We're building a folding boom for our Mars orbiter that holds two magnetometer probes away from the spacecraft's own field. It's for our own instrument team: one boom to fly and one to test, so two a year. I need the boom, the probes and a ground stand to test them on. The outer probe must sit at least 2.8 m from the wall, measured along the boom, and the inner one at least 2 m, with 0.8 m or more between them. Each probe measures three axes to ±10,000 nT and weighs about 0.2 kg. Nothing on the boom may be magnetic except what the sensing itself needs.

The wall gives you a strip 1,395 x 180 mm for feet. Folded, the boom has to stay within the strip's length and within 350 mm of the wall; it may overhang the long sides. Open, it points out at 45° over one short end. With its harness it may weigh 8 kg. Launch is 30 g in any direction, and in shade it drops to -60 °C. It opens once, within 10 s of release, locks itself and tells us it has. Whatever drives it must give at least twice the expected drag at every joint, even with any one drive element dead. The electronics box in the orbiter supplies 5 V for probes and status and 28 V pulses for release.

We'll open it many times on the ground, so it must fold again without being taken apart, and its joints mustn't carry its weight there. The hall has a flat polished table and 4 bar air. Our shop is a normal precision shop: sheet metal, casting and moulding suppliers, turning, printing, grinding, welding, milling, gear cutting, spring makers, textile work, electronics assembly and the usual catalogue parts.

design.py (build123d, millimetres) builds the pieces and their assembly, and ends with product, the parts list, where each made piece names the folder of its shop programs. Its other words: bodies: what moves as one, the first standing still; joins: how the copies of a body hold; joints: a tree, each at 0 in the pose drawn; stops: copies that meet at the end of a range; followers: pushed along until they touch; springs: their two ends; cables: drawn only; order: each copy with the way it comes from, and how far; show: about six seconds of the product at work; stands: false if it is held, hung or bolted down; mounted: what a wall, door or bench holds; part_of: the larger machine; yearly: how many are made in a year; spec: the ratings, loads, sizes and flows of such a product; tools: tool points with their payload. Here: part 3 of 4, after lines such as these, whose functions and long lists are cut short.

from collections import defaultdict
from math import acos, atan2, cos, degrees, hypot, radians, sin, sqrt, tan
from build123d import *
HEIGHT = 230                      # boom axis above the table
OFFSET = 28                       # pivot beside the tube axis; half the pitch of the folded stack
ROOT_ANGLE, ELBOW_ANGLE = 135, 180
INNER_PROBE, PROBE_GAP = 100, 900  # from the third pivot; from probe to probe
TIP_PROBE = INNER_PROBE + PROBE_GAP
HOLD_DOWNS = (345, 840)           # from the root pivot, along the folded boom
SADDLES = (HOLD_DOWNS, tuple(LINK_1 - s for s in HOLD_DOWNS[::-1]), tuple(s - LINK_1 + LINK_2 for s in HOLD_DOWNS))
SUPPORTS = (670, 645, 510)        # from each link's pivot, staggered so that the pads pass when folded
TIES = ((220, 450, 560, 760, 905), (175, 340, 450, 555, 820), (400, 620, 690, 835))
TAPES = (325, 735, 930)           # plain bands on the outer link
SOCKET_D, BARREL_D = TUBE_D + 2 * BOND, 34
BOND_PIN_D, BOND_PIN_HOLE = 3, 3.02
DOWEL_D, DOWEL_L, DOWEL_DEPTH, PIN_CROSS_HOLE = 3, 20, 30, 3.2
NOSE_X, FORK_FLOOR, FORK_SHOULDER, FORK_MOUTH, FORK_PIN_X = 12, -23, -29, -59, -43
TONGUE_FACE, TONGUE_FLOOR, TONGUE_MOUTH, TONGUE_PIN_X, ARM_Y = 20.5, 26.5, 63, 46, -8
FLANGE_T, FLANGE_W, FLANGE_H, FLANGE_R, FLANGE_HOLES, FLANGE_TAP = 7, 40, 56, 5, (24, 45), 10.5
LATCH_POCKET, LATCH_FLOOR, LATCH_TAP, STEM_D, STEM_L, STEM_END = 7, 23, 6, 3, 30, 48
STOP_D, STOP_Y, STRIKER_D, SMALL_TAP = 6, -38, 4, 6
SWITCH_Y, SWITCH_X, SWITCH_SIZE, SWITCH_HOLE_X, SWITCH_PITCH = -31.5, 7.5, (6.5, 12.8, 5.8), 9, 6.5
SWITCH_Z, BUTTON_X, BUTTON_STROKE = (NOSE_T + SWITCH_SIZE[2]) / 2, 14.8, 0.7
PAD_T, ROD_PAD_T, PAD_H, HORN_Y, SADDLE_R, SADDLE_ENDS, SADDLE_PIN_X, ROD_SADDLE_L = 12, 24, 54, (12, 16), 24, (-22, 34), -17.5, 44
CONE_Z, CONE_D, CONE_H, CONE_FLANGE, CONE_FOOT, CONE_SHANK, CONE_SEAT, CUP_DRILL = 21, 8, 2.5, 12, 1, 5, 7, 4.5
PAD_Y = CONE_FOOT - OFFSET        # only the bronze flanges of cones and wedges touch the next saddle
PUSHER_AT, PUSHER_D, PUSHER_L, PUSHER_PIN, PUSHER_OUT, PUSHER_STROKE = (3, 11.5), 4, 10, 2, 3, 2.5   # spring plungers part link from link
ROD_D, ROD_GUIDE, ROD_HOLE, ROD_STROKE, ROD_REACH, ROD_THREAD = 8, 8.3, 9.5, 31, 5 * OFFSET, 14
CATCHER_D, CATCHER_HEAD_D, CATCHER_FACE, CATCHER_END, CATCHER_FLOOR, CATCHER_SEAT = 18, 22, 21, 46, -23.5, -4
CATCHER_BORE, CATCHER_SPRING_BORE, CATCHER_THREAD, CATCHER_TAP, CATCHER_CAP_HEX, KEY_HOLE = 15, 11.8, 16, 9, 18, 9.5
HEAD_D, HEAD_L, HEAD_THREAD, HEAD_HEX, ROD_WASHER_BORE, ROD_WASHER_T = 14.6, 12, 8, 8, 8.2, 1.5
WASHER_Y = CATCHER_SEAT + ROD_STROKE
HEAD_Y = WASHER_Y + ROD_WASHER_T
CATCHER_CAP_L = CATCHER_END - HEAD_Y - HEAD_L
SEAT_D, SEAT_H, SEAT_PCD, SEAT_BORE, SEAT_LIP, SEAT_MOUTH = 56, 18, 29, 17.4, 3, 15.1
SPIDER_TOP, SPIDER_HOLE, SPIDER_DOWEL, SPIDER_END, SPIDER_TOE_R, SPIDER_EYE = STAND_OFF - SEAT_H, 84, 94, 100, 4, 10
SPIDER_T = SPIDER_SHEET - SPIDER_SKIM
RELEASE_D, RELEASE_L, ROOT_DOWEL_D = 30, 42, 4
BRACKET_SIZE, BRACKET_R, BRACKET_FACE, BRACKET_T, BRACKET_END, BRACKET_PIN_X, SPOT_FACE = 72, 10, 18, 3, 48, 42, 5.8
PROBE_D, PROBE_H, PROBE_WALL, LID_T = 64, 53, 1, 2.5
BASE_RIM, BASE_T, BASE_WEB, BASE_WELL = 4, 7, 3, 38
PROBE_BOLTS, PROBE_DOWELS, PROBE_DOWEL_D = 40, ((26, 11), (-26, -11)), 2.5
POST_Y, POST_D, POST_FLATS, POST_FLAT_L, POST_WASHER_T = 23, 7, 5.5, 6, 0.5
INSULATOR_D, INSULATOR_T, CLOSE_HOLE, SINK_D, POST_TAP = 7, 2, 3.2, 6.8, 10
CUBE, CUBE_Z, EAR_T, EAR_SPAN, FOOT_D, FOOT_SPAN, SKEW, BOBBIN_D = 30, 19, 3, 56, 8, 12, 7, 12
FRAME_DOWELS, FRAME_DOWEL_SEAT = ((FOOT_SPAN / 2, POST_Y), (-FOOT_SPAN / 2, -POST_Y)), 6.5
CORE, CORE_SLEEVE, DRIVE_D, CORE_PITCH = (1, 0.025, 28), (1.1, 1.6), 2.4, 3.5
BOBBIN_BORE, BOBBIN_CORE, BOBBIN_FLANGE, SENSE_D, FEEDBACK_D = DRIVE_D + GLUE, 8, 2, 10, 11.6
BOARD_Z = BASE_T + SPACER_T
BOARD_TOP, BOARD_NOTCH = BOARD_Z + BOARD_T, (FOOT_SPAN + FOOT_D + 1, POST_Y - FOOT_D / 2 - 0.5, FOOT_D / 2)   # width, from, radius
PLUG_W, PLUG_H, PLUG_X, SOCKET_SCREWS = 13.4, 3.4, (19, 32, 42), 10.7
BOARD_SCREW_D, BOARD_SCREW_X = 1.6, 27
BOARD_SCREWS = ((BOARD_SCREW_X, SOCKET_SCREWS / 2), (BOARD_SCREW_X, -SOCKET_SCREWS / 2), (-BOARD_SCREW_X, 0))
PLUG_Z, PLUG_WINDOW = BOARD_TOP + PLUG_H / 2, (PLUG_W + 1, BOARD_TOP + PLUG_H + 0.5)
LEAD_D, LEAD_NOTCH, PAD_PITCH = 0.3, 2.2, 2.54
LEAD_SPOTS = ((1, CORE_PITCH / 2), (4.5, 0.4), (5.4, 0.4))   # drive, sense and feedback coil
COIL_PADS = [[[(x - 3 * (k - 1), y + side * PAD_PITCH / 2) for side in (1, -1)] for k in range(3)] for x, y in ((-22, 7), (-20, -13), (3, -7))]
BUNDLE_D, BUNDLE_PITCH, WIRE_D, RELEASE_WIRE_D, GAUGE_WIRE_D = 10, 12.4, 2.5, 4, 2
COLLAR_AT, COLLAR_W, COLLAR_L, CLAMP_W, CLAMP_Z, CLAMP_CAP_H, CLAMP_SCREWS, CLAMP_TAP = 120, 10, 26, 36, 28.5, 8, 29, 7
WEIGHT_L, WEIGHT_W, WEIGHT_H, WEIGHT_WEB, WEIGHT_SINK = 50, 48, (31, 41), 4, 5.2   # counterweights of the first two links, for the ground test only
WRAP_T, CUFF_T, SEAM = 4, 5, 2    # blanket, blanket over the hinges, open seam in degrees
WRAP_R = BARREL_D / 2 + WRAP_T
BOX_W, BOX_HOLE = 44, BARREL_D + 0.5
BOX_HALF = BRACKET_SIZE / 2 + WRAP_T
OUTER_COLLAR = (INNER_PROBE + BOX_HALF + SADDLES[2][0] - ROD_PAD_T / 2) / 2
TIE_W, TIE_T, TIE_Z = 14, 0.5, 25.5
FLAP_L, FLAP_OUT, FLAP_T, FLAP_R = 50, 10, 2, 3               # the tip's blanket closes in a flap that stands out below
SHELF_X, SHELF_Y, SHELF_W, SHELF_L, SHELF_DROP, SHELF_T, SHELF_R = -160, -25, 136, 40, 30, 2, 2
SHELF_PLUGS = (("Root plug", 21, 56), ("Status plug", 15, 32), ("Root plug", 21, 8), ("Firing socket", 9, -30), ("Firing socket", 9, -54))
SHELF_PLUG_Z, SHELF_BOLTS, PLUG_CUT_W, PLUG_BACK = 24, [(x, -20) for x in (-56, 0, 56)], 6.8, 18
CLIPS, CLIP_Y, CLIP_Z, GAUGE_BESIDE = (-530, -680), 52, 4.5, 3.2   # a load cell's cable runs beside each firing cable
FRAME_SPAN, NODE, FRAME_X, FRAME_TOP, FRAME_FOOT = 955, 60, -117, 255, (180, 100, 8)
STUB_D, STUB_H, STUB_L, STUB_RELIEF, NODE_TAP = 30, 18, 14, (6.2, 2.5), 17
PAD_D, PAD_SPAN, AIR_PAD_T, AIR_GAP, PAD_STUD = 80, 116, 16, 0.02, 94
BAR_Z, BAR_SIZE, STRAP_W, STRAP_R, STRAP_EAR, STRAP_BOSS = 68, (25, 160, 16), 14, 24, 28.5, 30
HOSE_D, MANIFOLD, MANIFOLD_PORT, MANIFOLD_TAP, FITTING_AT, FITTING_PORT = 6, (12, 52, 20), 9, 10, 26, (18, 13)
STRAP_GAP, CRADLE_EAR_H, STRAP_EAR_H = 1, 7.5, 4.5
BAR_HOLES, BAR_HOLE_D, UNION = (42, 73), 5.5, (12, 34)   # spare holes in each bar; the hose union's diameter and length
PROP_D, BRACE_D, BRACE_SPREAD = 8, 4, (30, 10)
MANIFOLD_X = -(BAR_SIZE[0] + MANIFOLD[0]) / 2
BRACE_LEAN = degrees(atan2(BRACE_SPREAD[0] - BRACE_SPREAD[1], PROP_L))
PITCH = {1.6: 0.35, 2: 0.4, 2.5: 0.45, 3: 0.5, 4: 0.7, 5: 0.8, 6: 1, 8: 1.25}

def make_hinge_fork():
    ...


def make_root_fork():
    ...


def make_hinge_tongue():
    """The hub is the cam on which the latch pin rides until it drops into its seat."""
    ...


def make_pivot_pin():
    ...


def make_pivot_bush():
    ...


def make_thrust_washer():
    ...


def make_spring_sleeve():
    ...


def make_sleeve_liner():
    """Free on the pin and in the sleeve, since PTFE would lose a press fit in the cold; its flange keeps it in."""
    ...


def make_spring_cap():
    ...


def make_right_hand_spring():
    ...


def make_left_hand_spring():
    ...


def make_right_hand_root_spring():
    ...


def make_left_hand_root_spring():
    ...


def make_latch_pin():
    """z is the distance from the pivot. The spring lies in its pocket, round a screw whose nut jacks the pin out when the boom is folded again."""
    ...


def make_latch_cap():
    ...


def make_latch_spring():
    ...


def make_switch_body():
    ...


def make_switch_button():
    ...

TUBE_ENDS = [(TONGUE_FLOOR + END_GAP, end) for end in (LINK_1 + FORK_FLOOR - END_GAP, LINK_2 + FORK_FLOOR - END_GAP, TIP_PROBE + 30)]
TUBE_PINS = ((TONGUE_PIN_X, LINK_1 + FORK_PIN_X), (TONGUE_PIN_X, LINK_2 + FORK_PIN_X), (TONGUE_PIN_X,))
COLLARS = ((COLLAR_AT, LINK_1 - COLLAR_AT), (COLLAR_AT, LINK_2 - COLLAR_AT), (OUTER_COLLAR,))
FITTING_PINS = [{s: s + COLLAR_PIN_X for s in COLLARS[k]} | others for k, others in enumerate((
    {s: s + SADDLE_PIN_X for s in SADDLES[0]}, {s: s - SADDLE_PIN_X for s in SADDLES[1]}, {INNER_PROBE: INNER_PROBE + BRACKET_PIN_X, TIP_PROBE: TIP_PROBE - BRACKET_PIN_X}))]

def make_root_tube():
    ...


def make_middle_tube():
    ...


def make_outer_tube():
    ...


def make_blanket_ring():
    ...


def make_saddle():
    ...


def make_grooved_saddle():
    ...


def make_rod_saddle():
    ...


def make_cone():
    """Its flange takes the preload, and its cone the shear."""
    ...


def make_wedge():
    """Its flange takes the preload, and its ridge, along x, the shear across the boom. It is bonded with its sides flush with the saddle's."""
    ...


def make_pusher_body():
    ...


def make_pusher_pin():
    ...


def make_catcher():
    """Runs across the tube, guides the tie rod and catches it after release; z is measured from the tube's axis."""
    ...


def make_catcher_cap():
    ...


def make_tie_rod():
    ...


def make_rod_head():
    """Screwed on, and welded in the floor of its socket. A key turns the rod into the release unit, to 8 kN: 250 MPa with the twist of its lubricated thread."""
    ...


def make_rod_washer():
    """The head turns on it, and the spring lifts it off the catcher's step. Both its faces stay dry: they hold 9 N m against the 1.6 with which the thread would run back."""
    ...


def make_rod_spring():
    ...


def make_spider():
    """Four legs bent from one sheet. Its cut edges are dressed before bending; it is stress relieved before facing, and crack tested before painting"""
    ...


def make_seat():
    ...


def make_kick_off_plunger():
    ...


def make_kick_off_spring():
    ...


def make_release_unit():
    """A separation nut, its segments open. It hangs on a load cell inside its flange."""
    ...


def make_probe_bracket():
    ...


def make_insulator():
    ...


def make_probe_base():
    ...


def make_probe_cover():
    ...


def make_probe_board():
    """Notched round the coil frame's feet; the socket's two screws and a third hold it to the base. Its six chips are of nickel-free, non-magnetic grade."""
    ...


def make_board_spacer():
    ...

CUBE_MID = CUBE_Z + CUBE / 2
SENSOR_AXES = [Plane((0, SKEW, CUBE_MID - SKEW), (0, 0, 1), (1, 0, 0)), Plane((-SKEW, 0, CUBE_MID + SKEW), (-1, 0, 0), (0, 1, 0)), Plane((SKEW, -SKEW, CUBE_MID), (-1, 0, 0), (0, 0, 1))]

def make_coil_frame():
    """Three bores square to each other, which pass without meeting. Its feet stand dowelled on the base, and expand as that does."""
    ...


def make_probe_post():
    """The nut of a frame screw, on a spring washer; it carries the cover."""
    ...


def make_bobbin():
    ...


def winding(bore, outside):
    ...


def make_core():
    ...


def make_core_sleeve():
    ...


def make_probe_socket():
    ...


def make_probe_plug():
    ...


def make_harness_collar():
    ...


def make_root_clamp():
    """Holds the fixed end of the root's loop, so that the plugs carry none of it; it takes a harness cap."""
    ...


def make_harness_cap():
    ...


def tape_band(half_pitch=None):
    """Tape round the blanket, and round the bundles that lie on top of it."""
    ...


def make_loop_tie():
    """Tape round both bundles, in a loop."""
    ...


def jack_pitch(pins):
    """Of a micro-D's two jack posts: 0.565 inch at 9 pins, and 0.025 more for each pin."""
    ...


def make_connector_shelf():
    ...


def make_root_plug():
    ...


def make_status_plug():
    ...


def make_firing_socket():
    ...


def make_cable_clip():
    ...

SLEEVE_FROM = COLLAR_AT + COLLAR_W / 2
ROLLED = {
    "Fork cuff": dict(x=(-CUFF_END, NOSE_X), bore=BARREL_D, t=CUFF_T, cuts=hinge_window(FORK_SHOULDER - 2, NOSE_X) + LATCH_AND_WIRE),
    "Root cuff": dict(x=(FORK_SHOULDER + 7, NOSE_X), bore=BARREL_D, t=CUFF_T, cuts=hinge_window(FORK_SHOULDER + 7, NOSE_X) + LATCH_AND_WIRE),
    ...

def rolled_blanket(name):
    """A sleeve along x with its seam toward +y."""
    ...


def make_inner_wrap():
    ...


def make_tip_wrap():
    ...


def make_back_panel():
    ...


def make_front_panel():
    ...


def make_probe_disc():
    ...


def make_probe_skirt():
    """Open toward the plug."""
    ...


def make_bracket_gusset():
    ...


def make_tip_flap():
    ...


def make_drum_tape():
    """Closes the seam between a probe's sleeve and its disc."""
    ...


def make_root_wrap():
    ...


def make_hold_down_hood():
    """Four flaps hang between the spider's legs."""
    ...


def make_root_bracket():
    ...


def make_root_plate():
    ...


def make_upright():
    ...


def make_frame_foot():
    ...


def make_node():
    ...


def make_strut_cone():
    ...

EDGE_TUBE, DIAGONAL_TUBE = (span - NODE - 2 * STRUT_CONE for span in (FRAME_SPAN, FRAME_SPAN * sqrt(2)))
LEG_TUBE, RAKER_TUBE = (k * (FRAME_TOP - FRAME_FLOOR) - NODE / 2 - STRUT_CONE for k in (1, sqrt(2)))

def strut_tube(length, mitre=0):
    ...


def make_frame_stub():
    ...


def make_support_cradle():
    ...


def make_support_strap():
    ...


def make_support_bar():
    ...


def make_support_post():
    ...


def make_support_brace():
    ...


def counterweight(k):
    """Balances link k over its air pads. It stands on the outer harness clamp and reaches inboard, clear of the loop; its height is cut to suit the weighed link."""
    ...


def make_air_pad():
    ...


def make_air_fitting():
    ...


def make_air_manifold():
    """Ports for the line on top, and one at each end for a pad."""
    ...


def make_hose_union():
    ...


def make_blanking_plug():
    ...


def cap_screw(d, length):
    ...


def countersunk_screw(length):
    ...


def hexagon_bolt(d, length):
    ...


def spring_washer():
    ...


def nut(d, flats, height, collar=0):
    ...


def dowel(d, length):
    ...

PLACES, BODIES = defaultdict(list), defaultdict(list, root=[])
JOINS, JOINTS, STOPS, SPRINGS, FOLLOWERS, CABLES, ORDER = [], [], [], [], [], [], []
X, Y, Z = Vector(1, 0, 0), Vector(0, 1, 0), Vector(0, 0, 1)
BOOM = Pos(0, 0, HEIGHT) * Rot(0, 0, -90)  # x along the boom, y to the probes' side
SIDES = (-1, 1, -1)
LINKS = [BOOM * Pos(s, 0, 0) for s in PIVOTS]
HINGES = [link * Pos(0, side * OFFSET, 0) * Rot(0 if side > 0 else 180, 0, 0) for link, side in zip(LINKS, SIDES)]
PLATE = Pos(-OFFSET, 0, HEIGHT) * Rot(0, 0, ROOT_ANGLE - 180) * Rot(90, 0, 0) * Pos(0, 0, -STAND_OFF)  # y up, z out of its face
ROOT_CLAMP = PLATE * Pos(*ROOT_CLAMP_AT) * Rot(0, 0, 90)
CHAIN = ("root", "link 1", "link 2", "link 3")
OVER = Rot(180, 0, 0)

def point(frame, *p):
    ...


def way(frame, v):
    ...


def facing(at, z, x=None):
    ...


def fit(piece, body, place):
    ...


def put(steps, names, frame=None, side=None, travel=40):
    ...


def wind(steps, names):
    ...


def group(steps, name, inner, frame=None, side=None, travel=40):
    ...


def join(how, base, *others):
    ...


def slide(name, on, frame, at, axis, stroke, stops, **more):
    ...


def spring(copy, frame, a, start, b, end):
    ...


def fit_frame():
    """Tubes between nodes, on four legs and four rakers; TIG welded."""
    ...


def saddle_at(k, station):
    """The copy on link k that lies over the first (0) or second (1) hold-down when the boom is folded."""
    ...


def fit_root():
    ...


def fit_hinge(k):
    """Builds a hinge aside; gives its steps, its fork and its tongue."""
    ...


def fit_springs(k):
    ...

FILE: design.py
def fit_tie_rod(n, at, saddle):
    axis, body, steps = at * facing((0, 0, 0), Y), f"tie rod {n}", []
    put(ORDER, catcher := fit("Catcher", "link 3", axis), at, Y, 70)
    join("glue", saddle, catcher)
    put(ORDER, coil := fit("Rod spring", "link 3", axis * Pos(0, 0, CATCHER_FLOOR)), at, Y, 80)
    put(steps, rod := fit("Tie rod", body, axis))
    put(steps, head := fit("Rod head", body, axis * Pos(0, 0, HEAD_Y)), at, Y)
    join("weld", rod, head)
    put(steps, washer := fit("Rod washer", body, axis * Pos(0, 0, WASHER_Y)), at, -Y, 200)
    group(ORDER, body, steps, at, Y, 200)
    put(ORDER, cap := fit("Catcher cap", "link 3", axis * Pos(0, 0, CATCHER_END)), at, Y)
    slide(body, "link 3", axis, (0, 0, 0), -Z, ROD_STROKE, ([head, cap], [washer, catcher]))
    spring(coil, axis, "link 3", (0, 0, CATCHER_FLOOR), body, (0, 0, WASHER_Y))


def cable(d, finish, through):
    CABLES.append({"d": d, "finish": finish, "through": through})


def via(body, frame, at, heading):
    return [body, point(frame, *at), way(frame, Vector(heading).normalized())]


PROBES = [LINKS[2] * facing((s, BRACKET_FACE + INSULATOR_T, 0), Y, plug) for s, plug in ((INNER_PROBE, X), (TIP_PROBE, -X))]


def fit_probe(n, at, bracket):
    body, steps, inner = "link 3", [], []
    put(inner, frame := fit("Coil frame", body, at))
    for axis, plane in zip("xyz", SENSOR_AXES):
        on, element = at * plane.location, []
        put(element, bobbin := fit("Bobbin", body, on))
        for twin, place in zip("ab", GridLocations(0, CORE_PITCH, 1, 2)):
            wound = []
            put(wound, tube := fit("Core sleeve", body, on * place))
            put(wound, core := fit("Core", body, on * place), on, Z)
            wind(wound, drive := fit("Drive coil", body, on * place))
            group(element, f"core {n}{axis}{twin}", wound, on, Z)
            join("glue", tube, core, drive)
            join("glue", bobbin, drive)
        wind(element, sense := fit("Sense coil", body, on))
        wind(element, feedback := fit("Feedback coil", body, on))
        group(inner, f"sensor {n}{axis}", element, on, Z)
        join("glue", bobbin, sense, frame)
        join("glue", sense, feedback)
    posts = list(GridLocations(0, 2 * POST_Y, 1, 2))
    put(steps, base := fit("Probe base", body, at))
    for spots, z, side in ((PROBE_DOWELS, -6, -Z), (FRAME_DOWELS, 2, Z)):
        put(steps, pins := [fit("Probe dowel", body, at * Pos(x, y, z)) for x, y in spots], at, side)
        join("press", base, *pins)
    put(steps, [fit("Frame screw", body, at * p * OVER) for p in posts], at, -Z)
    put(steps, [fit("Board spacer", body, at * Pos(x, y, BASE_T)) for x, y in BOARD_SCREWS], at, Z)
    put(steps, board := fit("Probe board", body, at * Pos(0, 0, BOARD_Z)), at, Z)
    put(steps, plug := [fit("Probe socket", body, at), fit("Probe plug", body, at)], at, Z)
    join("solder", board, plug[0])
    put(steps, [fit("Board screw", body, at * Pos(x, y, BOARD_TOP + PLUG_H * (x > 0))) for x, y in BOARD_SCREWS], at, Z)
    group(steps, f"coils {n}", inner, at, Z)
    put(steps, [fit("Post washer", body, at * Pos(0, 0, CUBE_Z + EAR_T) * p) for p in posts], at, Z)
    put(steps, [fit("Probe post", body, at * p) for p in posts], at, Z)
    put(steps, cover := fit("Probe cover", body, at), at, Z, 60)
    put(steps, [fit("Cover screw", body, at * Pos(0, 0, PROBE_H) * p) for p in posts], at, Z)
    feet = [at * Pos(0, 0, -INSULATOR_T) * p for p in GridLocations(PROBE_BOLTS, PROBE_BOLTS, 2, 2)]
    put(ORDER, washers := [fit("Insulator", body, p) for p in feet], at, Z)
    join("glue", bracket, *washers)
    group(ORDER, f"probe {n}", steps, at, Z)
    put(ORDER, [fit("Probe screw", body, p * Pos(0, 0, -BRACKET_T) * OVER) for p in feet], at, -Z)
    # The leads leave at the bobbin's notched end and run down to their pads; the twin drive coils are linked at the other end.
    for axis, (plane, coils) in enumerate(zip(SENSOR_AXES, COIL_PADS)):
        on, end = at * plane.location, CUBE / 2 - BOBBIN_FLANGE
        for (r, half), pads in zip(LEAD_SPOTS, coils):
            for side, (x, y) in zip((1, -1), pads):
                lead = lambda z: via(body, on, (r, (-1, 1, 1)[axis] * side * half, z), -Z)
                over = [via(body, at, (x, y - 4, CUBE_MID), (-0.1, 0.25, -1))] if axis == 1 else []
                cable(LEAD_D, "copper", [lead(-end), lead(-CUBE / 2 - 0.3), *over, via(body, at, (x, y, BOARD_TOP), -Z)])
        r, half = LEAD_SPOTS[0]
        cable(LEAD_D, "copper", [via(body, on, (r, side * half, z), Z * side) for side, z in ((1, end), (1, CUBE / 2), (-1, CUBE / 2), (-1, end))])
    return cover


def fit_link(k, tongue):
    """Slides the fittings onto the tube and bonds the tube into its tongue; gives the tube and the fittings by their place.

    The saddles are really pinned and bonded last, with the boom folded, so that their cones and wedges find their seats"""
    at, body, steps = LINKS[k], CHAIN[k + 1], []
    put(steps, tube := fit(("Root tube", "Middle tube", "Outer tube")[k], body, at))
    turned = Rot(0, 0, 180)
    stations = {s: station for station, s in enumerate(SADDLES[k][::-1] if k == 1 else SADDLES[k])}
    rows = [(s, saddle_at(k, station).rpartition("-")[0], turned if k == 1 else Location()) for s, station in stations.items()]
    rows += [(s, "Blanket ring", Rot(0, 90, 0)) for s in (*TIES[k], SUPPORTS[k])]
    rows += [(s, "Harness collar", Location()) for s in COLLARS[k]]
    if k == 2:
        rows += [(INNER_PROBE, "Probe bracket", Location()), (TIP_PROBE, "Probe bracket", Rot(0, 180, 0))]
    fittings = {}
    for s, piece, turn in sorted(rows, key=lambda row: row[0]):
        place = at * Pos(s, 0, 0) * turn
        put(steps, name := fit(piece, body, place), at, X, TUBE_ENDS[k][1] - s + 60)
        join("glue", tube, name)
        fittings[s] = name
        if s in FITTING_PINS[k]:
            bond_pin(steps, k, FITTING_PINS[k][s], Z, name)
        if s in SADDLES[k]:
            foot = "Cone" if k and not stations[s] else "Wedge"
            put(steps, feet := [fit(foot, body, place * facing((0, -OFFSET, z), -Y, X)) for z in (CONE_Z, -CONE_Z)], place, -Y)
            join("glue", name, *feet)
            if k:
                fit_pusher(steps, body, place, name, saddle_at(k - 1, stations[s]))
    group(ORDER, body, steps, at, X, 60)
    join("glue", tube, tongue)
    return tube, fittings


def bond_pin(steps, k, s, along, socket):
    put(steps, pin := fit("Bond pin", CHAIN[k + 1], LINKS[k] * facing(X * s - along * BARREL_D / 2, along)), LINKS[k], along)
    join("glue", socket, pin)


def fit_pusher(steps, body, place, saddle, opposite):
    mouth, name = place * facing((PUSHER_AT[0], PAD_Y, PUSHER_AT[1]), -Y), f"pusher {len(PLACES['Pusher']) + 1}"
    put(steps, parts := [fit("Pusher", body, mouth), fit("Pusher pin", name, mouth)], mouth, Z)
    join("glue", saddle, parts[0])
    slide(name, body, mouth, (0, 0, 0), -Z, PUSHER_STROKE, ())
    FOLLOWERS.append({"joint": name, "between": [parts[1], opposite], "toward": -1})


def wrap(piece, body, place, *on):
    wind(ORDER, name := fit(piece, body, place))
    join("glue", name, *on)
    return name


def fit_blankets(forks, tongues, fittings, covers):
    wrap("Root wrap", "root", PLATE, "Root bracket-1")
    for k, hinge in enumerate(HINGES):
        wrap("Fork cuff" if k else "Root cuff", CHAIN[k], hinge * Pos(0, -OFFSET, 0), forks[k])
        wrap("Tongue cuff" if k < 2 else "Short cuff", CHAIN[k + 1], hinge * Pos(0, -OFFSET, 0), tongues[k])
    (a, b), (c, d), (e, f), pad, rod_pad = *SADDLES, PAD_T / 2, ROD_PAD_T / 2
    rows = [(0, "Root sleeve", SLEEVE_FROM, 1, a), (0, "Long sleeve", a + pad, 1, a), (0, "Elbow sleeve", b + pad, 1, b),
            (1, "Elbow sleeve", c - pad, -1, c), (1, "Long sleeve", d - pad, -1, d), (1, "Middle sleeve", d + pad, 1, d),
            (2, "Short sleeve", INNER_PROBE + BOX_HALF, 1, OUTER_COLLAR), (2, "Short sleeve", OUTER_COLLAR + COLLAR_W / 2, 1, OUTER_COLLAR),
            (2, "Outer sleeve", e + rod_pad, 1, e), (2, "Tip sleeve", f + rod_pad, 1, f)]
    spans = []
    for k, piece, s, toward, on in rows:
        name = wrap(piece, CHAIN[k + 1], LINKS[k] * Pos(s, 0, 0) * Rot(0, 0, 90 - 90 * toward) * Rot(-90, 0, 0), fittings[k][on])
        spans.append((k, *sorted((s, s + toward * ROLLED[piece]["x"][1])), name))
    for piece, s, probe, cover in zip(("Inner wrap", "Tip wrap"), (INNER_PROBE, TIP_PROBE), PROBES, covers):
        box = LINKS[2] * facing((s, 0, 0), -Y, X)
        wrap("Front panel", "link 3", box * Pos(0, 0, -BOX_W / 2), fittings[2][s])
        band = wrap(piece, "link 3", box, fittings[2][s])
        put(ORDER, back := fit("Back panel", "link 3", box * Pos(0, 0, BOX_W / 2 - WRAP_T)), box, Z)
        put(ORDER, disc := fit("Probe disc", "link 3", probe * Pos(0, 0, PROBE_H)), probe, Z)
        join("glue", band, back)
        join("glue", cover, disc)
        drum = wrap("Probe sleeve", "link 3", probe * Plane(origin=(0, 0, 0), x_dir=Z, z_dir=-Y).location, cover)
        wrap("Probe skirt", "link 3", probe * Pos(0, 0, INSULATOR_T), band)
        wrap("Bracket gusset", "link 3", probe * facing((BOX_HALF, 0, -BRACKET_FACE - INSULATOR_T), X, Z), band)
        wind(ORDER, tape := fit("Drum tape", "link 3", probe * Pos(0, 0, PROBE_H + WRAP_T)))
        join("glue", drum, tape)
    put(ORDER, flap := fit("Tip flap", "link 3", LINKS[2] * Pos(TIP_PROBE + BOX_HALF + FLAP_OUT - FLAP_L / 2, 0, -BOX_HALF) * OVER), LINKS[2], -Z)
    join("glue", band, flap)
    return lambda k, s: next(name for link, x0, x1, name in spans if link == k and x0 < s < x1)


OUTER_TURNS = (10, 48, 45, 40)  # the single bundle winds from the top toward the probes' side, in degrees at each tie


def fit_clamp_cap(body, top, weight=None):
    put(ORDER, fit("Harness cap", body, top), top, Z)
    screw, z = "Clamp screw", CLAMP_CAP_H
    if weight:
        put(ORDER, fit(weight, body, top * Pos(0, 0, CLAMP_CAP_H)), top, Z)
        screw, z = "Weight screw", CLAMP_CAP_H + WEIGHT_WEB
    put(ORDER, [fit(screw, body, top * Pos(0, 0, z) * p) for p in GridLocations(0, CLAMP_SCREWS, 1, 2)], top, Z)


def fit_harness_fixings(blanket_at):
    fit_clamp_cap("root", ROOT_CLAMP * Pos(0, 0, SHELF_PLUG_Z))
    for k, row in LOOP_TIES:
        outboard, at, heading, side = LOOPS[k][row]
        wind(ORDER, fit("Loop tie", CHAIN[k + outboard], LINKS[k] * facing(at, Vector(heading).cross(Vector(side)), heading)))
    for k, link in enumerate(LINKS):
        body = CHAIN[k + 1]
        for s, weight in zip(COLLARS[k], (None, ("Root counterweight", "Middle counterweight", None)[k])):
            fit_clamp_cap(body, link * Pos(s, 0, CLAMP_Z), weight)
        rows = [("Twin tie", s, 0) for s in TIES[k]] if k < 2 else [*zip(["Single tie"] * 4, TIES[k], OUTER_TURNS), *[("Tape band", s, 0) for s in TAPES]]
        names = [fit(piece, body, link * Pos(s, 0, 0) * Rot(-turn, 0, 0)) for piece, s, turn in rows]
        wind(ORDER, names)
        for name, (_, s, _) in zip(names, rows):
            join("tie", blanket_at(k, s), name)


def fit_support(k, blanket):
    """An A-frame, TIG welded, on two air pads; it carries the link's weight during the opening test."""
    at, body, steps = LINKS[k] * Pos(SUPPORTS[k], 0, 0), CHAIN[k + 1], []
    floor, deck = at * Pos(0, 0, -HEIGHT), BAR_Z + BAR_SIZE[2]
    put(steps, bar := fit("Support bar", body, floor * Pos(0, 0, BAR_Z)))
    put(steps, post := fit("Support post", body, floor * Pos(0, 0, deck)), at, Z)
    put(steps, cradle := fit("Support cradle", body, at * OVER), at, Z)
    put(steps, braces := [fit("Support brace", body, floor * Rot(0, 0, turn) * Pos(-BRACE_SPREAD[0], 0, deck) * Rot(0, BRACE_LEAN, 0) * Rot(0, 0, 180)) for turn in (90, -90)], at, X)
    join("weld", bar, post, *braces)
    join("weld", cradle, post, *braces)
    for side in (1, -1):
        pad, inner = floor * Pos(0, side * PAD_SPAN / 2, 0) * Rot(0, 0, 90 + 90 * side), []
        put(inner, name := fit("Air pad", body, pad * Pos(0, 0, AIR_GAP)))
        put(inner, fit("Air fitting", body, pad * Pos(0, -FITTING_AT, AIR_GAP + AIR_PAD_T) * Rot(0, 0, 90 * side)), at, Z)
        put(inner, fit("Pad nut", body, pad * Pos(0, 0, BAR_Z) * OVER), at, Z)
        group(steps, name.lower(), inner, at, -Z)
        put(steps, fit("Pad nut", body, pad * Pos(0, 0, deck)), at, Z)
    block = floor * Pos(MANIFOLD_X, 0, BAR_Z)
    put(steps, manifold := fit("Air manifold", body, block), at, -X)
    put(steps, fit("Manifold screw", body, block * facing((-MANIFOLD[0] / 2, 0, BAR_SIZE[2] / 2), -X)), at, -X)
    if k == len(LINKS) - 1:
        put(steps, plug := fit("Blanking plug", body, block * Pos(0, -MANIFOLD_PORT, MANIFOLD[2])), at, Z)
        join("press", manifold, plug)
    group(ORDER, f"support {k + 1}", steps, at, -Z)
    put(ORDER, strap := fit("Support strap", body, at), at, Z)
    put(ORDER, [fit("Strap screw", body, at * Pos(0, 0, STRAP_EAR_H) * p) for p in GridLocations(0, 2 * STRAP_EAR, 1, 2)], at, Z)
    join("clamp", blanket, cradle, strap)


# Each loop, about its own pivot: on the inboard (0) or outboard (1) link, place, heading, and the way from the middle to the first strand.
LOOPS = (
    [(0, (-131, -72, 90), (0, -0.1, 1), (1, 1, 0)), (0, (-122, -76, 185), (0.25, 0.1, 1), (0.8, 0.8, -0.2)), (0, (-66, -46, 240), (1, 0.65, 0), (0, 0, -1)),
     (1, (-2, -13, 180), (0.35, 0.1, -1), (-0.5, -1, -0.2)), (1, (36, -8, 85), (0.55, 0.08, -1), (0, -1, 0))],
    [(0, (-52, -20, 78), (0.55, -0.25, 1), (0, -1, 0)), (0, (-24, -39, 172), (0.2, 0, 1), (0, -1, 0)), (0, (0, 8, 232), (0.35, 1, 0), (0, 0, 1)),
     (1, (22, 52, 178), (0.15, -0.1, -1), (0, 1, 0)), (1, (52, 20, 82), (0.5, -0.38, -1), (0, 1, 0))],
    [(0, (-55, -22, 85), (0.5, -0.4, 1), (0, 1, 0)), (0, (-20, -75, 205), (0.15, -0.15, 1), (0, 1, -0.1)), (0, (0, -36, 263), (0.3, 1, 0), (0, 0, -1)),
     (1, (18, 7, 205), (0.15, -0.05, -1), (0, -1, 0)), (1, (42, 0, 125), (0.5, 0.03, -1), (0, -1, 0))],
)
LOOP_TIES = ((1, 4), (2, 4))  # the loop, and its point
GOLD = "gold"


def lay_harness():
    """Two probe bundles side by side with the switch wires between them; the ribbon turns over in each loop, and is clamped at both its ends."""
    def run(k):
        side = (0, -1, 0) if k == 0 else (0, 1, 0)
        stations = [(s, TIE_Z) for s in TIES[k]] + [(s, SADDLE_R + BUNDLE_D / 2 + 0.2) for s in SADDLES[k]] + [(SUPPORTS[k], STRAP_R + BUNDLE_D / 2)]
        stations += [(s, CLAMP_Z) for s in COLLARS[k]]
        return [(CHAIN[k + 1], LINKS[k], (s, 0, z), (1, 0, 0), side) for s, z in sorted(stations)]
    loop = lambda k: [(CHAIN[k + outboard], LINKS[k], *rest) for outboard, *rest in LOOPS[k]]

    def strand(rows, beside=0.0, above=0.0):
        out = []
        for body, frame, at, heading, side in rows:
            normal = Vector(side).cross(Vector(heading)).normalized()
            out.append(via(body, frame, Vector(at) + Vector(heading).normalized().cross(normal) * beside + normal * above, heading))
        return out
    plug = lambda i, dz=0, heading=Y: via("root", PLATE, (SHELF_X + SHELF_PLUGS[i][2], SHELF_Y + PLUG_BACK, SHELF_PLUG_Z + dz), heading)
    wall = lambda at, heading=X: via("root", PLATE, at, heading)
    into = lambda probe: via("link 3", probe, (PLUG_X[2], 0, PLUG_Z), -X)
    outer = lambda at, heading=X: via("link 3", LINKS[2], at, heading)
    round_tube = lambda s, turn, r: outer((s, r * sin(radians(turn)), r * cos(radians(turn))))
    first = [("root", ROOT_CLAMP, (0, 0, SHELF_PLUG_Z), X, -Y)] + loop(0) + run(0)
    second = first + loop(1) + run(1)
    whole = second + loop(2) + [("link 3", LINKS[2], (115, 0, 56), (1, 0, -0.4), -Y), ("link 3", LINKS[2], (OUTER_COLLAR, 0, CLAMP_Z), X, -Y)]
    tied = WRAP_R + BUNDLE_D / 2 + 0.2
    ties = [round_tube(s, turn, tied) for s, turn in zip(TIES[2], OUTER_TURNS)]
    cable(BUNDLE_D, GOLD, [plug(0), *strand(whole, BUNDLE_PITCH / 2), round_tube(SADDLES[2][0], 5, SADDLE_R + BUNDLE_D / 2 + 0.5),
                           ties[0], round_tube(SUPPORTS[2], 45, STRAP_R + BUNDLE_D / 2 + 0.5), ties[1], ties[2], outer((762, 33, 28)), ties[3], outer((895, 24, 16), (1, 0.2, -0.25)), into(PROBES[1])])
    cable(BUNDLE_D, GOLD, [plug(2), *strand(whole, -BUNDLE_PITCH / 2), outer((252, 34, 10), (0, 0.55, -1)), outer((218, 40, -18), -X), into(PROBES[0])])

    def to_switch(k):
        y = SIDES[k] * (OFFSET + SWITCH_Y)
        return [via(CHAIN[k], LINKS[k], (-14, y, 25.5), X), via(CHAIN[k], LINKS[k], (SWITCH_X - 2, y, SWITCH_Z + 0.3), -Z)]
    cable(WIRE_D, GOLD, [plug(1, 4), wall((-114, 18, 38), (1, 0.9, 0)), wall((-72, 52, 34), (1, 0.4, 0.2)), via("root", BOOM, (-22, -4, 40), (1, 0.5, -0.5)), to_switch(0)[1]])
    cable(WIRE_D, GOLD, [plug(1, -1.3), *strand(first, above=-1.3), *to_switch(1)])
    cable(WIRE_D, GOLD, [plug(1, 1.3), *strand(second, above=1.3), *to_switch(2)])
    tail = SPIDER_TOP - SPIDER_T - RELEASE_L
    runs = ([((-266, 16, 8), (1, 0.9, 0.3)), ((-236, 30, 18), (1, -0.1, 0.15))],
            [((-745, 22, 5), (1, 0.6, 0)), *[((x, CLIP_Y, CLIP_Z), X) for x in CLIPS[::-1]], ((-410, 84, 9), X), ((-270, 84, 9), X), ((-215, 62, 18), (1, -0.8, 0.15))])
    for i, s, run, dz in zip((4, 3), HOLD_DOWNS, runs, (-4, -7)):
        route = [((-s, 0, tail), -Z), ((16 - s, 0, 4), X), ((52 - s, 0, 4), X), *run]
        cable(RELEASE_WIRE_D, "#d9b98c plastic", [*[wall(*row) for row in route], plug(i, 0, -Y)])
        beside = [wall(Vector(at) + (Z.cross(Vector(heading)).normalized() if at[2] < tail else Y) * GAUGE_BESIDE, heading) for at, heading in route]
        cable(GAUGE_WIRE_D, "#d9b98c plastic", [*beside, wall((-175, 44 + dz, 12 + dz)), wall((-140, 34 + dz, 14 + dz), (1, -0.6, 0.3)), plug(1, dz, -Y)])


# The loose hoses from support to support: link, then place from the root pivot and above the table, and heading.
HOSE_RUNS = (
    [(0, (665, -38, 180), (0.6, -0.5, 0.6)), (0, (740, -80, 200), (1, -0.5, 0)), (1, (1155, -205, 200), (1, -0.12, 0)), (1, (1455, -220, 200), (1, 0.05, 0)),
     (1, (1620, -185, 200), (1, 0.6, 0)), (1, (1700, -55, 190), (0.15, 1, -0.4))],
    [(1, (1690, 30, 160), (-0.1, 0.5, 1)), (1, (1755, 52, 195), (1, 0.1, 0.1)), (1, (1860, 70, 190), (1, 0.5, -0.2)), (1, (1945, 150, 145), (1, 0.9, -0.9)), (1, (2030, 205, 60), (1, 0.3, -0.9)),
     (2, (2140, 203, 6), (1, -0.2, 0)), (2, (2215, 170, 85), (0.8, -0.45, 1)), (2, (2360, 100, 185), (1, -0.45, 0.35)), (2, (2500, 42, 195), (1, -0.3, -0.15)), (2, (2580, 14, 145), (0.4, -0.15, -1))],
)


def lay_hoses():
    """The hall's 4 bar line plugs into the first manifold; it is left out with the table"""
    on = lambda k, x, y, z, heading: via(CHAIN[k + 1], LINKS[k], (SUPPORTS[k] + x, y, z - HEIGHT), heading)
    port = lambda k, side, heading: on(k, MANIFOLD_X, side * MANIFOLD_PORT, BAR_Z + MANIFOLD[2], heading)
    out, low, grey = PAD_SPAN / 2 + FITTING_AT, AIR_GAP + AIR_PAD_T + FITTING_PORT[1], "#b4b6b0 plastic"
    for k in range(len(LINKS)):
        for side in (1, -1):
            cable(HOSE_D, grey, [on(k, MANIFOLD_X, side * MANIFOLD[1] / 2, BAR_Z + BAR_SIZE[2] / 2, Y * side), on(k, -46, side * 66, 70, (-1, 0.6 * side, -0.5)),
                                 on(k, -60, side * (out - 4), 46, (0.1, 0.3 * side, -1)), on(k, -FITTING_PORT[0], side * out, low, X)])
    for k, (run, side) in enumerate(zip(HOSE_RUNS, (-1, 1))):
        loose = [via(CHAIN[link + 1], BOOM, (s, y, z - HEIGHT), heading) for link, (s, y, z), heading in run]
        if k == 0:  # two lengths, which meet in a union at the last point
            body, at, heading = loose.pop()
            put(ORDER, fit("Hose union", body, union := facing(at, heading)), union, -Z)
            loose += [via(body, union, (0, 0, end * UNION[1] / 2), Z) for end in (-1, 1)]
        cable(HOSE_D, grey, [port(k, side, Z), *loose, port(k + 1, side, -Z)])


def lay_out():
    fit_frame()
    fit_root()
    forks, tongues, fittings, tube = [], [], [], None
    for k in range(3):
        steps, fork, tongue = fit_hinge(k)
        group(ORDER, f"hinge {k + 1}", steps, HINGES[k], X, 60)
        if k:
            join("glue", tube, fork)
            bond_pin(ORDER, k - 1, TUBE_PINS[k - 1][1], Y, fork)
        else:
            put(ORDER, [fit("Fork screw", "root", HINGES[0] * facing((FORK_SHOULDER, -OFFSET, 0), X, Y) * p) for p in GridLocations(*FLANGE_HOLES, 2, 2)], HINGES[0], X, 20)
        fit_springs(k)
        tube, on_tube = fit_link(k, tongue)
        bond_pin(ORDER, k, TONGUE_PIN_X, Y, tongue)
        forks.append(fork), tongues.append(tongue), fittings.append(on_tube)
    for n, s in enumerate(SADDLES[2], 1):
        fit_tie_rod(n, LINKS[2] * Pos(s, 0, 0), fittings[2][s])
    covers = [fit_probe(n, at, fittings[2][s]) for n, at, s in zip((1, 2), PROBES, (INNER_PROBE, TIP_PROBE))]
    blanket_at = fit_blankets(forks, tongues, fittings, covers)
    for k in range(3):
        fit_support(k, blanket_at(k, SUPPORTS[k]))
    fit_harness_fixings(blanket_at)
    lay_harness()
    lay_hoses()


lay_out()


def copies(piece, shape):
    return [place * shape for place in PLACES[piece]]


if __name__ == "__main__":
    assembly = Compound(children=[
        *copies("Root fork", make_root_fork()),  # Root fork
        *copies("Hinge fork", make_hinge_fork()),  # Hinge fork
        *copies("Hinge tongue", make_hinge_tongue()),  # Hinge tongue
        *copies("Pivot pin", make_pivot_pin()),  # Pivot pin
        *copies("Pivot bush", make_pivot_bush()),  # Pivot bush
        *copies("Thrust washer", make_thrust_washer()),  # Thrust washer
        *copies("Spring sleeve", make_spring_sleeve()),  # Spring sleeve
        *copies("Sleeve liner", make_sleeve_liner()),  # Sleeve liner
        *copies("Spring cap", make_spring_cap()),  # Spring cap
        *copies("Right-hand spring", make_right_hand_spring()),  # Right-hand spring
        *copies("Left-hand spring", make_left_hand_spring()),  # Left-hand spring
        *copies("Right-hand root spring", make_right_hand_root_spring()),  # Right-hand root spring

        *copies("Left-hand root spring", make_left_hand_root_spring()),  # Left-hand root spring
        *copies("Latch pin", make_latch_pin()),  # Latch pin
        *copies("Latch cap", make_latch_cap()),  # Latch cap
        *copies("Latch spring", make_latch_spring()),  # Latch spring
        *copies("Root tube", make_root_tube()),  # Root tube
        *copies("Middle tube", make_middle_tube()),  # Middle tube
        *copies("Outer tube", make_outer_tube()),  # Outer tube
        *copies("Blanket ring", make_blanket_ring()),  # Blanket ring
        *copies("Saddle", make_saddle()),  # Saddle
        *copies("Grooved saddle", make_grooved_saddle()),  # Grooved saddle
        *copies("Rod saddle", make_rod_saddle()),  # Rod saddle
        *copies("Cone", make_cone()),  # Cone
        *copies("Wedge", make_wedge()),  # Wedge
        *copies("Catcher", make_catcher()),  # Catcher
        *copies("Catcher cap", make_catcher_cap()),  # Catcher cap
        *copies("Tie rod", make_tie_rod()),  # Tie rod
        *copies("Rod head", make_rod_head()),  # Rod head
        *copies("Rod washer", make_rod_washer()),  # Rod washer
        *copies("Rod spring", make_rod_spring()),  # Rod spring
        *copies("Spider", make_spider()),  # Spider
        *copies("Seat", make_seat()),  # Seat
        *copies("Kick-off plunger", make_kick_off_plunger()),  # Kick-off plunger
        *copies("Kick-off spring", make_kick_off_spring()),  # Kick-off spring
        *copies("Probe bracket", make_probe_bracket()),  # Probe bracket
        *copies("Insulator", make_insulator()),  # Insulator
        *copies("Probe base", make_probe_base()),  # Probe base
        *copies("Probe cover", make_probe_cover()),  # Probe cover
        *copies("Probe board", make_probe_board()),  # Probe board
        *copies("Board spacer", make_board_spacer()),  # Board spacer
        *copies("Coil frame", make_coil_frame()),  # Coil frame
        *copies("Probe post", make_probe_post()),  # Probe post
        *copies("Bobbin", make_bobbin()),  # Bobbin
        *copies("Harness collar", make_harness_collar()),  # Harness collar
        *copies("Harness cap", make_harness_cap()),  # Harness cap
        *copies("Root clamp", make_root_clamp()),  # Root clamp
        *copies("Connector shelf", make_connector_shelf()),  # Connector shelf
        *copies("Fork cuff", rolled_blanket("Fork cuff")),  # Fork cuff
        *copies("Root cuff", rolled_blanket("Root cuff")),  # Root cuff
        *copies("Tongue cuff", rolled_blanket("Tongue cuff")),  # Tongue cuff
        *copies("Short cuff", rolled_blanket("Short cuff")),  # Short cuff
        *copies("Root sleeve", rolled_blanket("Root sleeve")),  # Root sleeve
        *copies("Long sleeve", rolled_blanket("Long sleeve")),  # Long sleeve
        *copies("Elbow sleeve", rolled_blanket("Elbow sleeve")),  # Elbow sleeve
        *copies("Middle sleeve", rolled_blanket("Middle sleeve")),  # Middle sleeve
        *copies("Short sleeve", rolled_blanket("Short sleeve")),  # Short sleeve
        *copies("Outer sleeve", rolled_blanket("Outer sleeve")),  # Outer sleeve
        *copies("Tip sleeve", rolled_blanket("Tip sleeve")),  # Tip sleeve
        *copies("Probe sleeve", rolled_blanket("Probe sleeve")),  # Probe sleeve
        *copies("Inner wrap", make_inner_wrap()),  # Inner wrap
        *copies("Tip wrap", make_tip_wrap()),  # Tip wrap
        *copies("Back panel", make_back_panel()),  # Back panel
        *copies("Front panel", make_front_panel()),  # Front panel
        *copies("Probe disc", make_probe_disc()),  # Probe disc
        *copies("Probe skirt", make_probe_skirt()),  # Probe skirt
        *copies("Bracket gusset", make_bracket_gusset()),  # Bracket gusset
        *copies("Tip flap", make_tip_flap()),  # Tip flap
        *copies("Root wrap", make_root_wrap()),  # Root wrap
        *copies("Hold-down hood", make_hold_down_hood()),  # Hold-down hood
        *copies("Root bracket", make_root_bracket()),  # Root bracket
        *copies("Root plate", make_root_plate()),  # Root plate
        *copies("Upright", make_upright()),  # Upright
        *copies("Node", make_node()),  # Node
        *copies("Strut cone", make_strut_cone()),  # Strut cone
        *copies("Edge tube", strut_tube(EDGE_TUBE)),  # Edge tube
        *copies("Diagonal tube", strut_tube(DIAGONAL_TUBE)),  # Diagonal tube
        *copies("Leg tube", strut_tube(LEG_TUBE)),  # Leg tube
        *copies("Raker tube", strut_tube(RAKER_TUBE, 45)),  # Raker tube
        *copies("Frame foot", make_frame_foot()),  # Frame foot
        *copies("Frame stub", make_frame_stub()),  # Frame stub
        *copies("Support cradle", make_support_cradle()),  # Support cradle
        *copies("Support strap", make_support_strap()),  # Support strap
        *copies("Support bar", make_support_bar()),  # Support bar
        *copies("Support post", make_support_post()),  # Support post
        *copies("Support brace", make_support_brace()),  # Support brace
        *copies("Root counterweight", counterweight(0)),  # Root counterweight
        *copies("Middle counterweight", counterweight(1)),  # Middle counterweight
        *copies("Switch", make_switch_body()),  # Switch
        *copies("Switch button", make_switch_button()),  # Switch button
        *copies("Pusher", make_pusher_body()),  # Pusher
        *copies("Pusher pin", make_pusher_pin()),  # Pusher pin
        *copies("Release unit", make_release_unit()),  # Release unit
        *copies("Core", make_core()),  # Core
        *copies("Core sleeve", make_core_sleeve()),  # Core sleeve
        *copies("Drive coil", winding(CORE_SLEEVE[1], DRIVE_D)),  # Drive coil
        *copies("Sense coil", winding(BOBBIN_CORE, SENSE_D)),  # Sense coil
        *copies("Feedback coil", winding(SENSE_D, FEEDBACK_D)),  # Feedback coil
        *copies("Probe socket", make_probe_socket()),  # Probe socket
        *copies("Probe plug", make_probe_plug()),  # Probe plug
        *copies("Root plug", make_root_plug()),  # Root plug
        *copies("Status plug", make_status_plug()),  # Status plug
        *copies("Firing socket", make_firing_socket()),  # Firing socket
        *copies("Cable clip", make_cable_clip()),  # Cable clip
        *copies("Twin tie", tape_band(BUNDLE_PITCH / 2)),  # Twin tie
        *copies("Single tie", tape_band(0)),  # Single tie
        *copies("Tape band", tape_band()),  # Tape band
        *copies("Loop tie", make_loop_tie()),  # Loop tie
        *copies("Drum tape", make_drum_tape()),  # Drum tape
        *copies("Air pad", make_air_pad()),  # Air pad
        *copies("Air fitting", make_air_fitting()),  # Air fitting
        *copies("Air manifold", make_air_manifold()),  # Air manifold
        *copies("Blanking plug", make_blanking_plug()),  # Blanking plug
        *copies("Hose union", make_hose_union()),  # Hose union
        *copies("Manifold screw", cap_screw(4, 20)),  # Manifold screw
        *copies("Stop screw", hexagon_bolt(STOP_D, 12)),  # Stop screw
        *copies("Stop nut", nut(STOP_D, 10, 3)),  # Stop nut
        *copies("Striker screw", hexagon_bolt(STRIKER_D, 8)),  # Striker screw
        *copies("Striker nut", nut(STRIKER_D, 7, 2)),  # Striker nut
        *copies("Latch screw", hexagon_bolt(STEM_D, STEM_L)),  # Latch screw
        *copies("Jack nut", nut(STEM_D, 5.5, 2.4)),  # Jack nut
        *copies("Post washer", spring_washer()),  # Post washer
        *copies("Pivot nut", nut(5, 8, 4.7, 1.5)),  # Pivot nut
        *copies("Pad nut", nut(8, 13, 6.8)),  # Pad nut
        *copies("Pivot dowel", dowel(DOWEL_D, DOWEL_L)),  # Pivot dowel
        *copies("Bond pin", dowel(BOND_PIN_D, BARREL_D)),  # Bond pin
        *copies("Root dowel", dowel(ROOT_DOWEL_D, 16)),  # Root dowel
        *copies("Fork dowel", dowel(DOWEL_D, 12)),  # Fork dowel
        *copies("Seat dowel", dowel(DOWEL_D, 12)),  # Seat dowel
        *copies("Probe dowel", dowel(PROBE_DOWEL_D, 10)),  # Probe dowel
        *copies("Frame screw", countersunk_screw(30)),  # Frame screw
        *copies("Cover screw", countersunk_screw(8)),  # Cover screw
        *copies("Board screw", cap_screw(BOARD_SCREW_D, 10)),  # Board screw
        *copies("Latch cap screw", cap_screw(2, 6)),  # Latch cap screw
        *copies("Switch screw", cap_screw(2, 10)),  # Switch screw
        *copies("Plug screw", cap_screw(2, 6)),  # Plug screw
        *copies("Clamp screw", cap_screw(2.5, 12)),  # Clamp screw
        *copies("Weight screw", cap_screw(2.5, 16)),  # Weight screw
        *copies("Probe screw", cap_screw(3, 12)),  # Probe screw
        *copies("Strap screw", cap_screw(3, 12)),  # Strap screw
        *copies("Shelf screw", cap_screw(4, 12)),  # Shelf screw
        *copies("Fork screw", cap_screw(5, 16)),  # Fork screw
        *copies("Seat screw", cap_screw(4, 16)),  # Seat screw
        *copies("Spider screw", cap_screw(4, 12)),  # Spider screw
        *copies("Foot screw", cap_screw(5, 16)),  # Foot screw
        *copies("Bracket screw", cap_screw(5, 16)),  # Bracket screw
        *copies("Plate screw", cap_screw(6, 20)),  # Plate screw
        *copies("Upright screw", cap_screw(8, 25)),  # Upright screw
    ])

# The torsion springs are beryllium copper C17200, coiled half hard and then aged on a mandrel, 2 hours at 315 C
# Titanium galls on itself, so bushes, washers, latch pins, cones and wedges are bronze. All but the rod washers are burnished with MoS2 at assembly, as are the tie rods' threads
TITANIUM, BRONZE, PEEK, BLANKET = "titanium grade 2", "phosphor bronze", "PPS-GF40", "fabric"
ALUMINIUM, STRONG_ALUMINIUM = "aluminium 6061-T6", "aluminium 7075-T6"
STRONG_TITANIUM, SPRING_COPPER = "titanium grade 5", "beryllium copper"
PALE, TAN, GREY, WHITE = "#ecd27a plastic", "#b59a6e plastic", "#8f8d92 paint", "white paint"


def made(piece, material, finish, **more):
    return {piece: {"folder": piece.lower().replace(" ", "_").replace("-", "_"), "material": material, "finish": finish, **more}}


def thread(male, d, pitch, start, end):
    return {"male": male, "d": d, "pitch": pitch, "from": list(start), "to": list(end)}


def standard(name):
    return {"bought": name, "material": TITANIUM, "finish": "titanium"}


def unit(name, material, finish, grams, **more):
    return {"bought": name, "material": material, "finish": finish, "grams": grams, **more}


def connector(kind, pins, grams):
    posts = [thread(False, 2, PITCH[2], (0, y, 0), (0, y, 4)) for y in (-jack_pitch(pins) / 2, jack_pitch(pins) / 2)]
    return unit(f"micro-D panel {kind}, {pins} pins, non-magnetic, 3 A a pin", ALUMINIUM, GOLD, grams, threads=posts)


SWITCH, TAPE = "sub-miniature snap switch, low-magnetic, 0.74 N, 30 V 0.1 A", "polyimide tape 14 wide"
NANO_D = "nano-D connector pair, 21 pins, right-angled socket for two M1.6 screws, plug with jack screws and backshell, non-magnetic, 1 A"
PUSHER = "spring plunger 4 x 10, smooth, bronze with a PEEK pin, non-magnetic, 6 to 12 N"
FOLDED = {"hinge 1": ROOT_ANGLE, "hinge 2": ELBOW_ANGLE, "hinge 3": ELBOW_ANGLE}
LATCHES, RODS = ("latch 1", "latch 2", "latch 3"), ("tie rod 1", "tie rod 2")

product = {
    "name": "Folding magnetometer boom for a Mars orbiter",
    "yearly": 2,
    "pieces": {
        **made("Root fork", STRONG_TITANIUM, "titanium"),
        **made("Hinge fork", STRONG_TITANIUM, "titanium"),
        **made("Hinge tongue", STRONG_TITANIUM, "titanium"),
        **made("Pivot pin", STRONG_TITANIUM, "titanium"),
        **made("Pivot bush", BRONZE, "bronze"),
        **made("Thrust washer", BRONZE, "bronze"),
        **made("Spring sleeve", ALUMINIUM, "aluminium"),
        **made("Sleeve liner", "PTFE", "white plastic"),
        **made("Spring cap", ALUMINIUM, "dark grey paint"),
        **made("Right-hand spring", SPRING_COPPER, "silver"),
        **made("Left-hand spring", SPRING_COPPER, "silver"),
        **made("Right-hand root spring", SPRING_COPPER, "silver"),
        **made("Left-hand root spring", SPRING_COPPER, "silver"),
        **made("Latch pin", BRONZE, "bronze", threads=[thread(False, STEM_D, PITCH[STEM_D], (0, 0, LATCH_FLOOR), (0, 0, LATCH_FLOOR - LATCH_TAP))]),
        **made("Latch cap", TITANIUM, "titanium"),
        **made("Latch spring", BRONZE, "bronze"),
        **made("Root tube", STRONG_ALUMINIUM, "aluminium"),
        **made("Middle tube", STRONG_ALUMINIUM, "aluminium"),
        **made("Outer tube", STRONG_ALUMINIUM, "aluminium"),
        **made("Blanket ring", PEEK, TAN),
        **made("Saddle", TITANIUM, PALE),
        **made("Grooved saddle", TITANIUM, PALE),
        **made("Rod saddle", TITANIUM, PALE),
        **made("Cone", BRONZE, "bronze"),
        **made("Wedge", BRONZE, "bronze"),
        **made("Catcher", TITANIUM, PALE, threads=[thread(False, CATCHER_THREAD, 1, (0, 0, CATCHER_END), (0, 0, CATCHER_END - CATCHER_TAP))]),
        **made("Catcher cap", TITANIUM, "titanium", threads=[thread(True, CATCHER_THREAD, 1, (0, 0, -CATCHER_CAP_L), (0, 0, -1.2))]),
        **made("Tie rod", STRONG_TITANIUM, "titanium", threads=[thread(True, ROD_D, PITCH[ROD_D], (0, 0, HEAD_Y + HEAD_THREAD), (0, 0, HEAD_Y - 2))]),
        **made("Rod head", STRONG_TITANIUM, "titanium", threads=[thread(False, ROD_D, PITCH[ROD_D], (0, 0, 0), (0, 0, HEAD_THREAD))]),
        **made("Rod washer", BRONZE, "bronze"),
        **made("Rod spring", BRONZE, "bronze"),
        **made("Spider", TITANIUM, "dark grey paint"),
        **made("Seat", TITANIUM, PALE),
        **made("Kick-off plunger", PEEK, TAN),
        **made("Kick-off spring", BRONZE, "bronze"),
        **made("Probe bracket", STRONG_ALUMINIUM, "aluminium"),
        **made("Insulator", PEEK, TAN),
        **made("Probe base", ALUMINIUM, "aluminium"),
        **made("Probe cover", ALUMINIUM, "aluminium"),
        **made("Probe board", "FR4", "green plastic"),
        **made("Board spacer", PEEK, TAN),
        **made("Coil frame", PEEK, TAN),
        **made("Probe post", ALUMINIUM, "aluminium"),
        **made("Bobbin", PEEK, TAN),
        **made("Harness collar", ALUMINIUM, GOLD),
        **made("Harness cap", ALUMINIUM, GOLD),
        **made("Root clamp", ALUMINIUM, GOLD),
        **made("Connector shelf", "aluminium 5052-H32", "aluminium"),
        **made("Fork cuff", BLANKET, GOLD),
        **made("Root cuff", BLANKET, GOLD),
        **made("Tongue cuff", BLANKET, GOLD),
        **made("Short cuff", BLANKET, GOLD),
        **made("Root sleeve", BLANKET, GOLD),
        **made("Long sleeve", BLANKET, GOLD),
        **made("Elbow sleeve", BLANKET, GOLD),
        **made("Middle sleeve", BLANKET, GOLD),
        **made("Short sleeve", BLANKET, GOLD),
        **made("Outer sleeve", BLANKET, GOLD),
        **made("Tip sleeve", BLANKET, GOLD),
        **made("Probe sleeve", BLANKET, GOLD),
        **made("Inner wrap", BLANKET, GOLD),
        **made("Tip wrap", BLANKET, GOLD),
        **made("Back panel", BLANKET, GOLD),
        **made("Front panel", BLANKET, GOLD),
        **made("Probe disc", BLANKET, GOLD),
        **made("Probe skirt", BLANKET, GOLD),
        **made("Bracket gusset", BLANKET, GOLD),
        **made("Tip flap", BLANKET, GOLD),
        **made("Root wrap", BLANKET, GOLD),
        **made("Hold-down hood", BLANKET, GOLD),
        **made("Root bracket", STRONG_ALUMINIUM, "aluminium"),
        **made("Root plate", ALUMINIUM, GREY),
        **made("Upright", ALUMINIUM, GREY),
        **made("Node", ALUMINIUM, "aluminium", threads=[thread(False, 8, PITCH[8], (0, NODE / 2, 0), (0, NODE / 2 - NODE_TAP, 0)), thread(False, 8, PITCH[8], (0, 0, NODE / 2), (0, 0, NODE / 2 - NODE_TAP))]),
        **made("Strut cone", ALUMINIUM, WHITE),
        **made("Edge tube", ALUMINIUM, WHITE),
        **made("Diagonal tube", ALUMINIUM, WHITE),
        **made("Leg tube", ALUMINIUM, WHITE),
        **made("Raker tube", ALUMINIUM, WHITE),
        **made("Frame foot", ALUMINIUM, GREY),
        **made("Frame stub", ALUMINIUM, WHITE, threads=[thread(True, 8, PITCH[8], (0, 0, -STUB_L), (0, 0, -STUB_RELIEF[1]))]),
        **made("Support cradle", ALUMINIUM, "aluminium"),
        **made("Support strap", ALUMINIUM, "aluminium"),
        **made("Support bar", ALUMINIUM, "aluminium"),
        **made("Support post", ALUMINIUM, "aluminium"),
        **made("Support brace", ALUMINIUM, "aluminium"),
        **made("Root counterweight", BRONZE, "bronze"),
        **made("Middle counterweight", BRONZE, "bronze"),
        "Switch": unit(SWITCH, "PBT-GF30", "black plastic", 0.6),
        "Switch button": unit(SWITCH, "PBT-GF30", "white plastic", 0.05),
        "Pusher": unit(PUSHER, BRONZE, "bronze", 0.7),
        "Pusher pin": unit(PUSHER, PEEK, TAN, 0.03),
        "Release unit": unit("non-explosive separation nut M8 with bronze segments and load cell, 12 kN, two initiators 28 V 3.5 A", TITANIUM, "titanium", 100,
                             threads=[thread(False, 4, 0.7, p.position, p.position - Z * 7) for p in PolarLocations(SEAT_PCD / 2, 4)]),
        "Core": unit("permalloy strip 1 x 0.025 x 28, annealed", "permalloy", "nickel", 0.006),
        "Core sleeve": unit("alumina tube 1.6 x 1.1 x 30", "ceramic", "white plastic", 0.12),
        "Drive coil": unit("enamelled copper wire 0.1, 660 turns, 8.9 ohms", "copper", "copper", 0.28),
        "Sense coil": unit("enamelled copper wire 0.1, 1800 turns", "copper", "copper", 3.4),
        "Feedback coil": unit("enamelled copper wire 0.12, 1000 turns", "copper", "copper", 3.4),
        "Probe socket": unit(NANO_D, ALUMINIUM, "aluminium", 3),
        "Probe plug": unit(NANO_D, ALUMINIUM, GOLD, 4),
        "Root plug": connector("plug", 21, 8),
        "Status plug": connector("plug", 15, 7),
        "Firing socket": connector("socket", 9, 6),
        "Cable clip": unit("adhesive cable clip 22 x 22", "PA6", GOLD, 1.5),
        "Twin tie": unit(TAPE, "PET", PALE, 1),
        "Single tie": unit(TAPE, "PET", PALE, 1),
        "Tape band": unit(TAPE, "PET", PALE, 0.8),
        "Loop tie": unit(TAPE, "PET", PALE, 0.5),
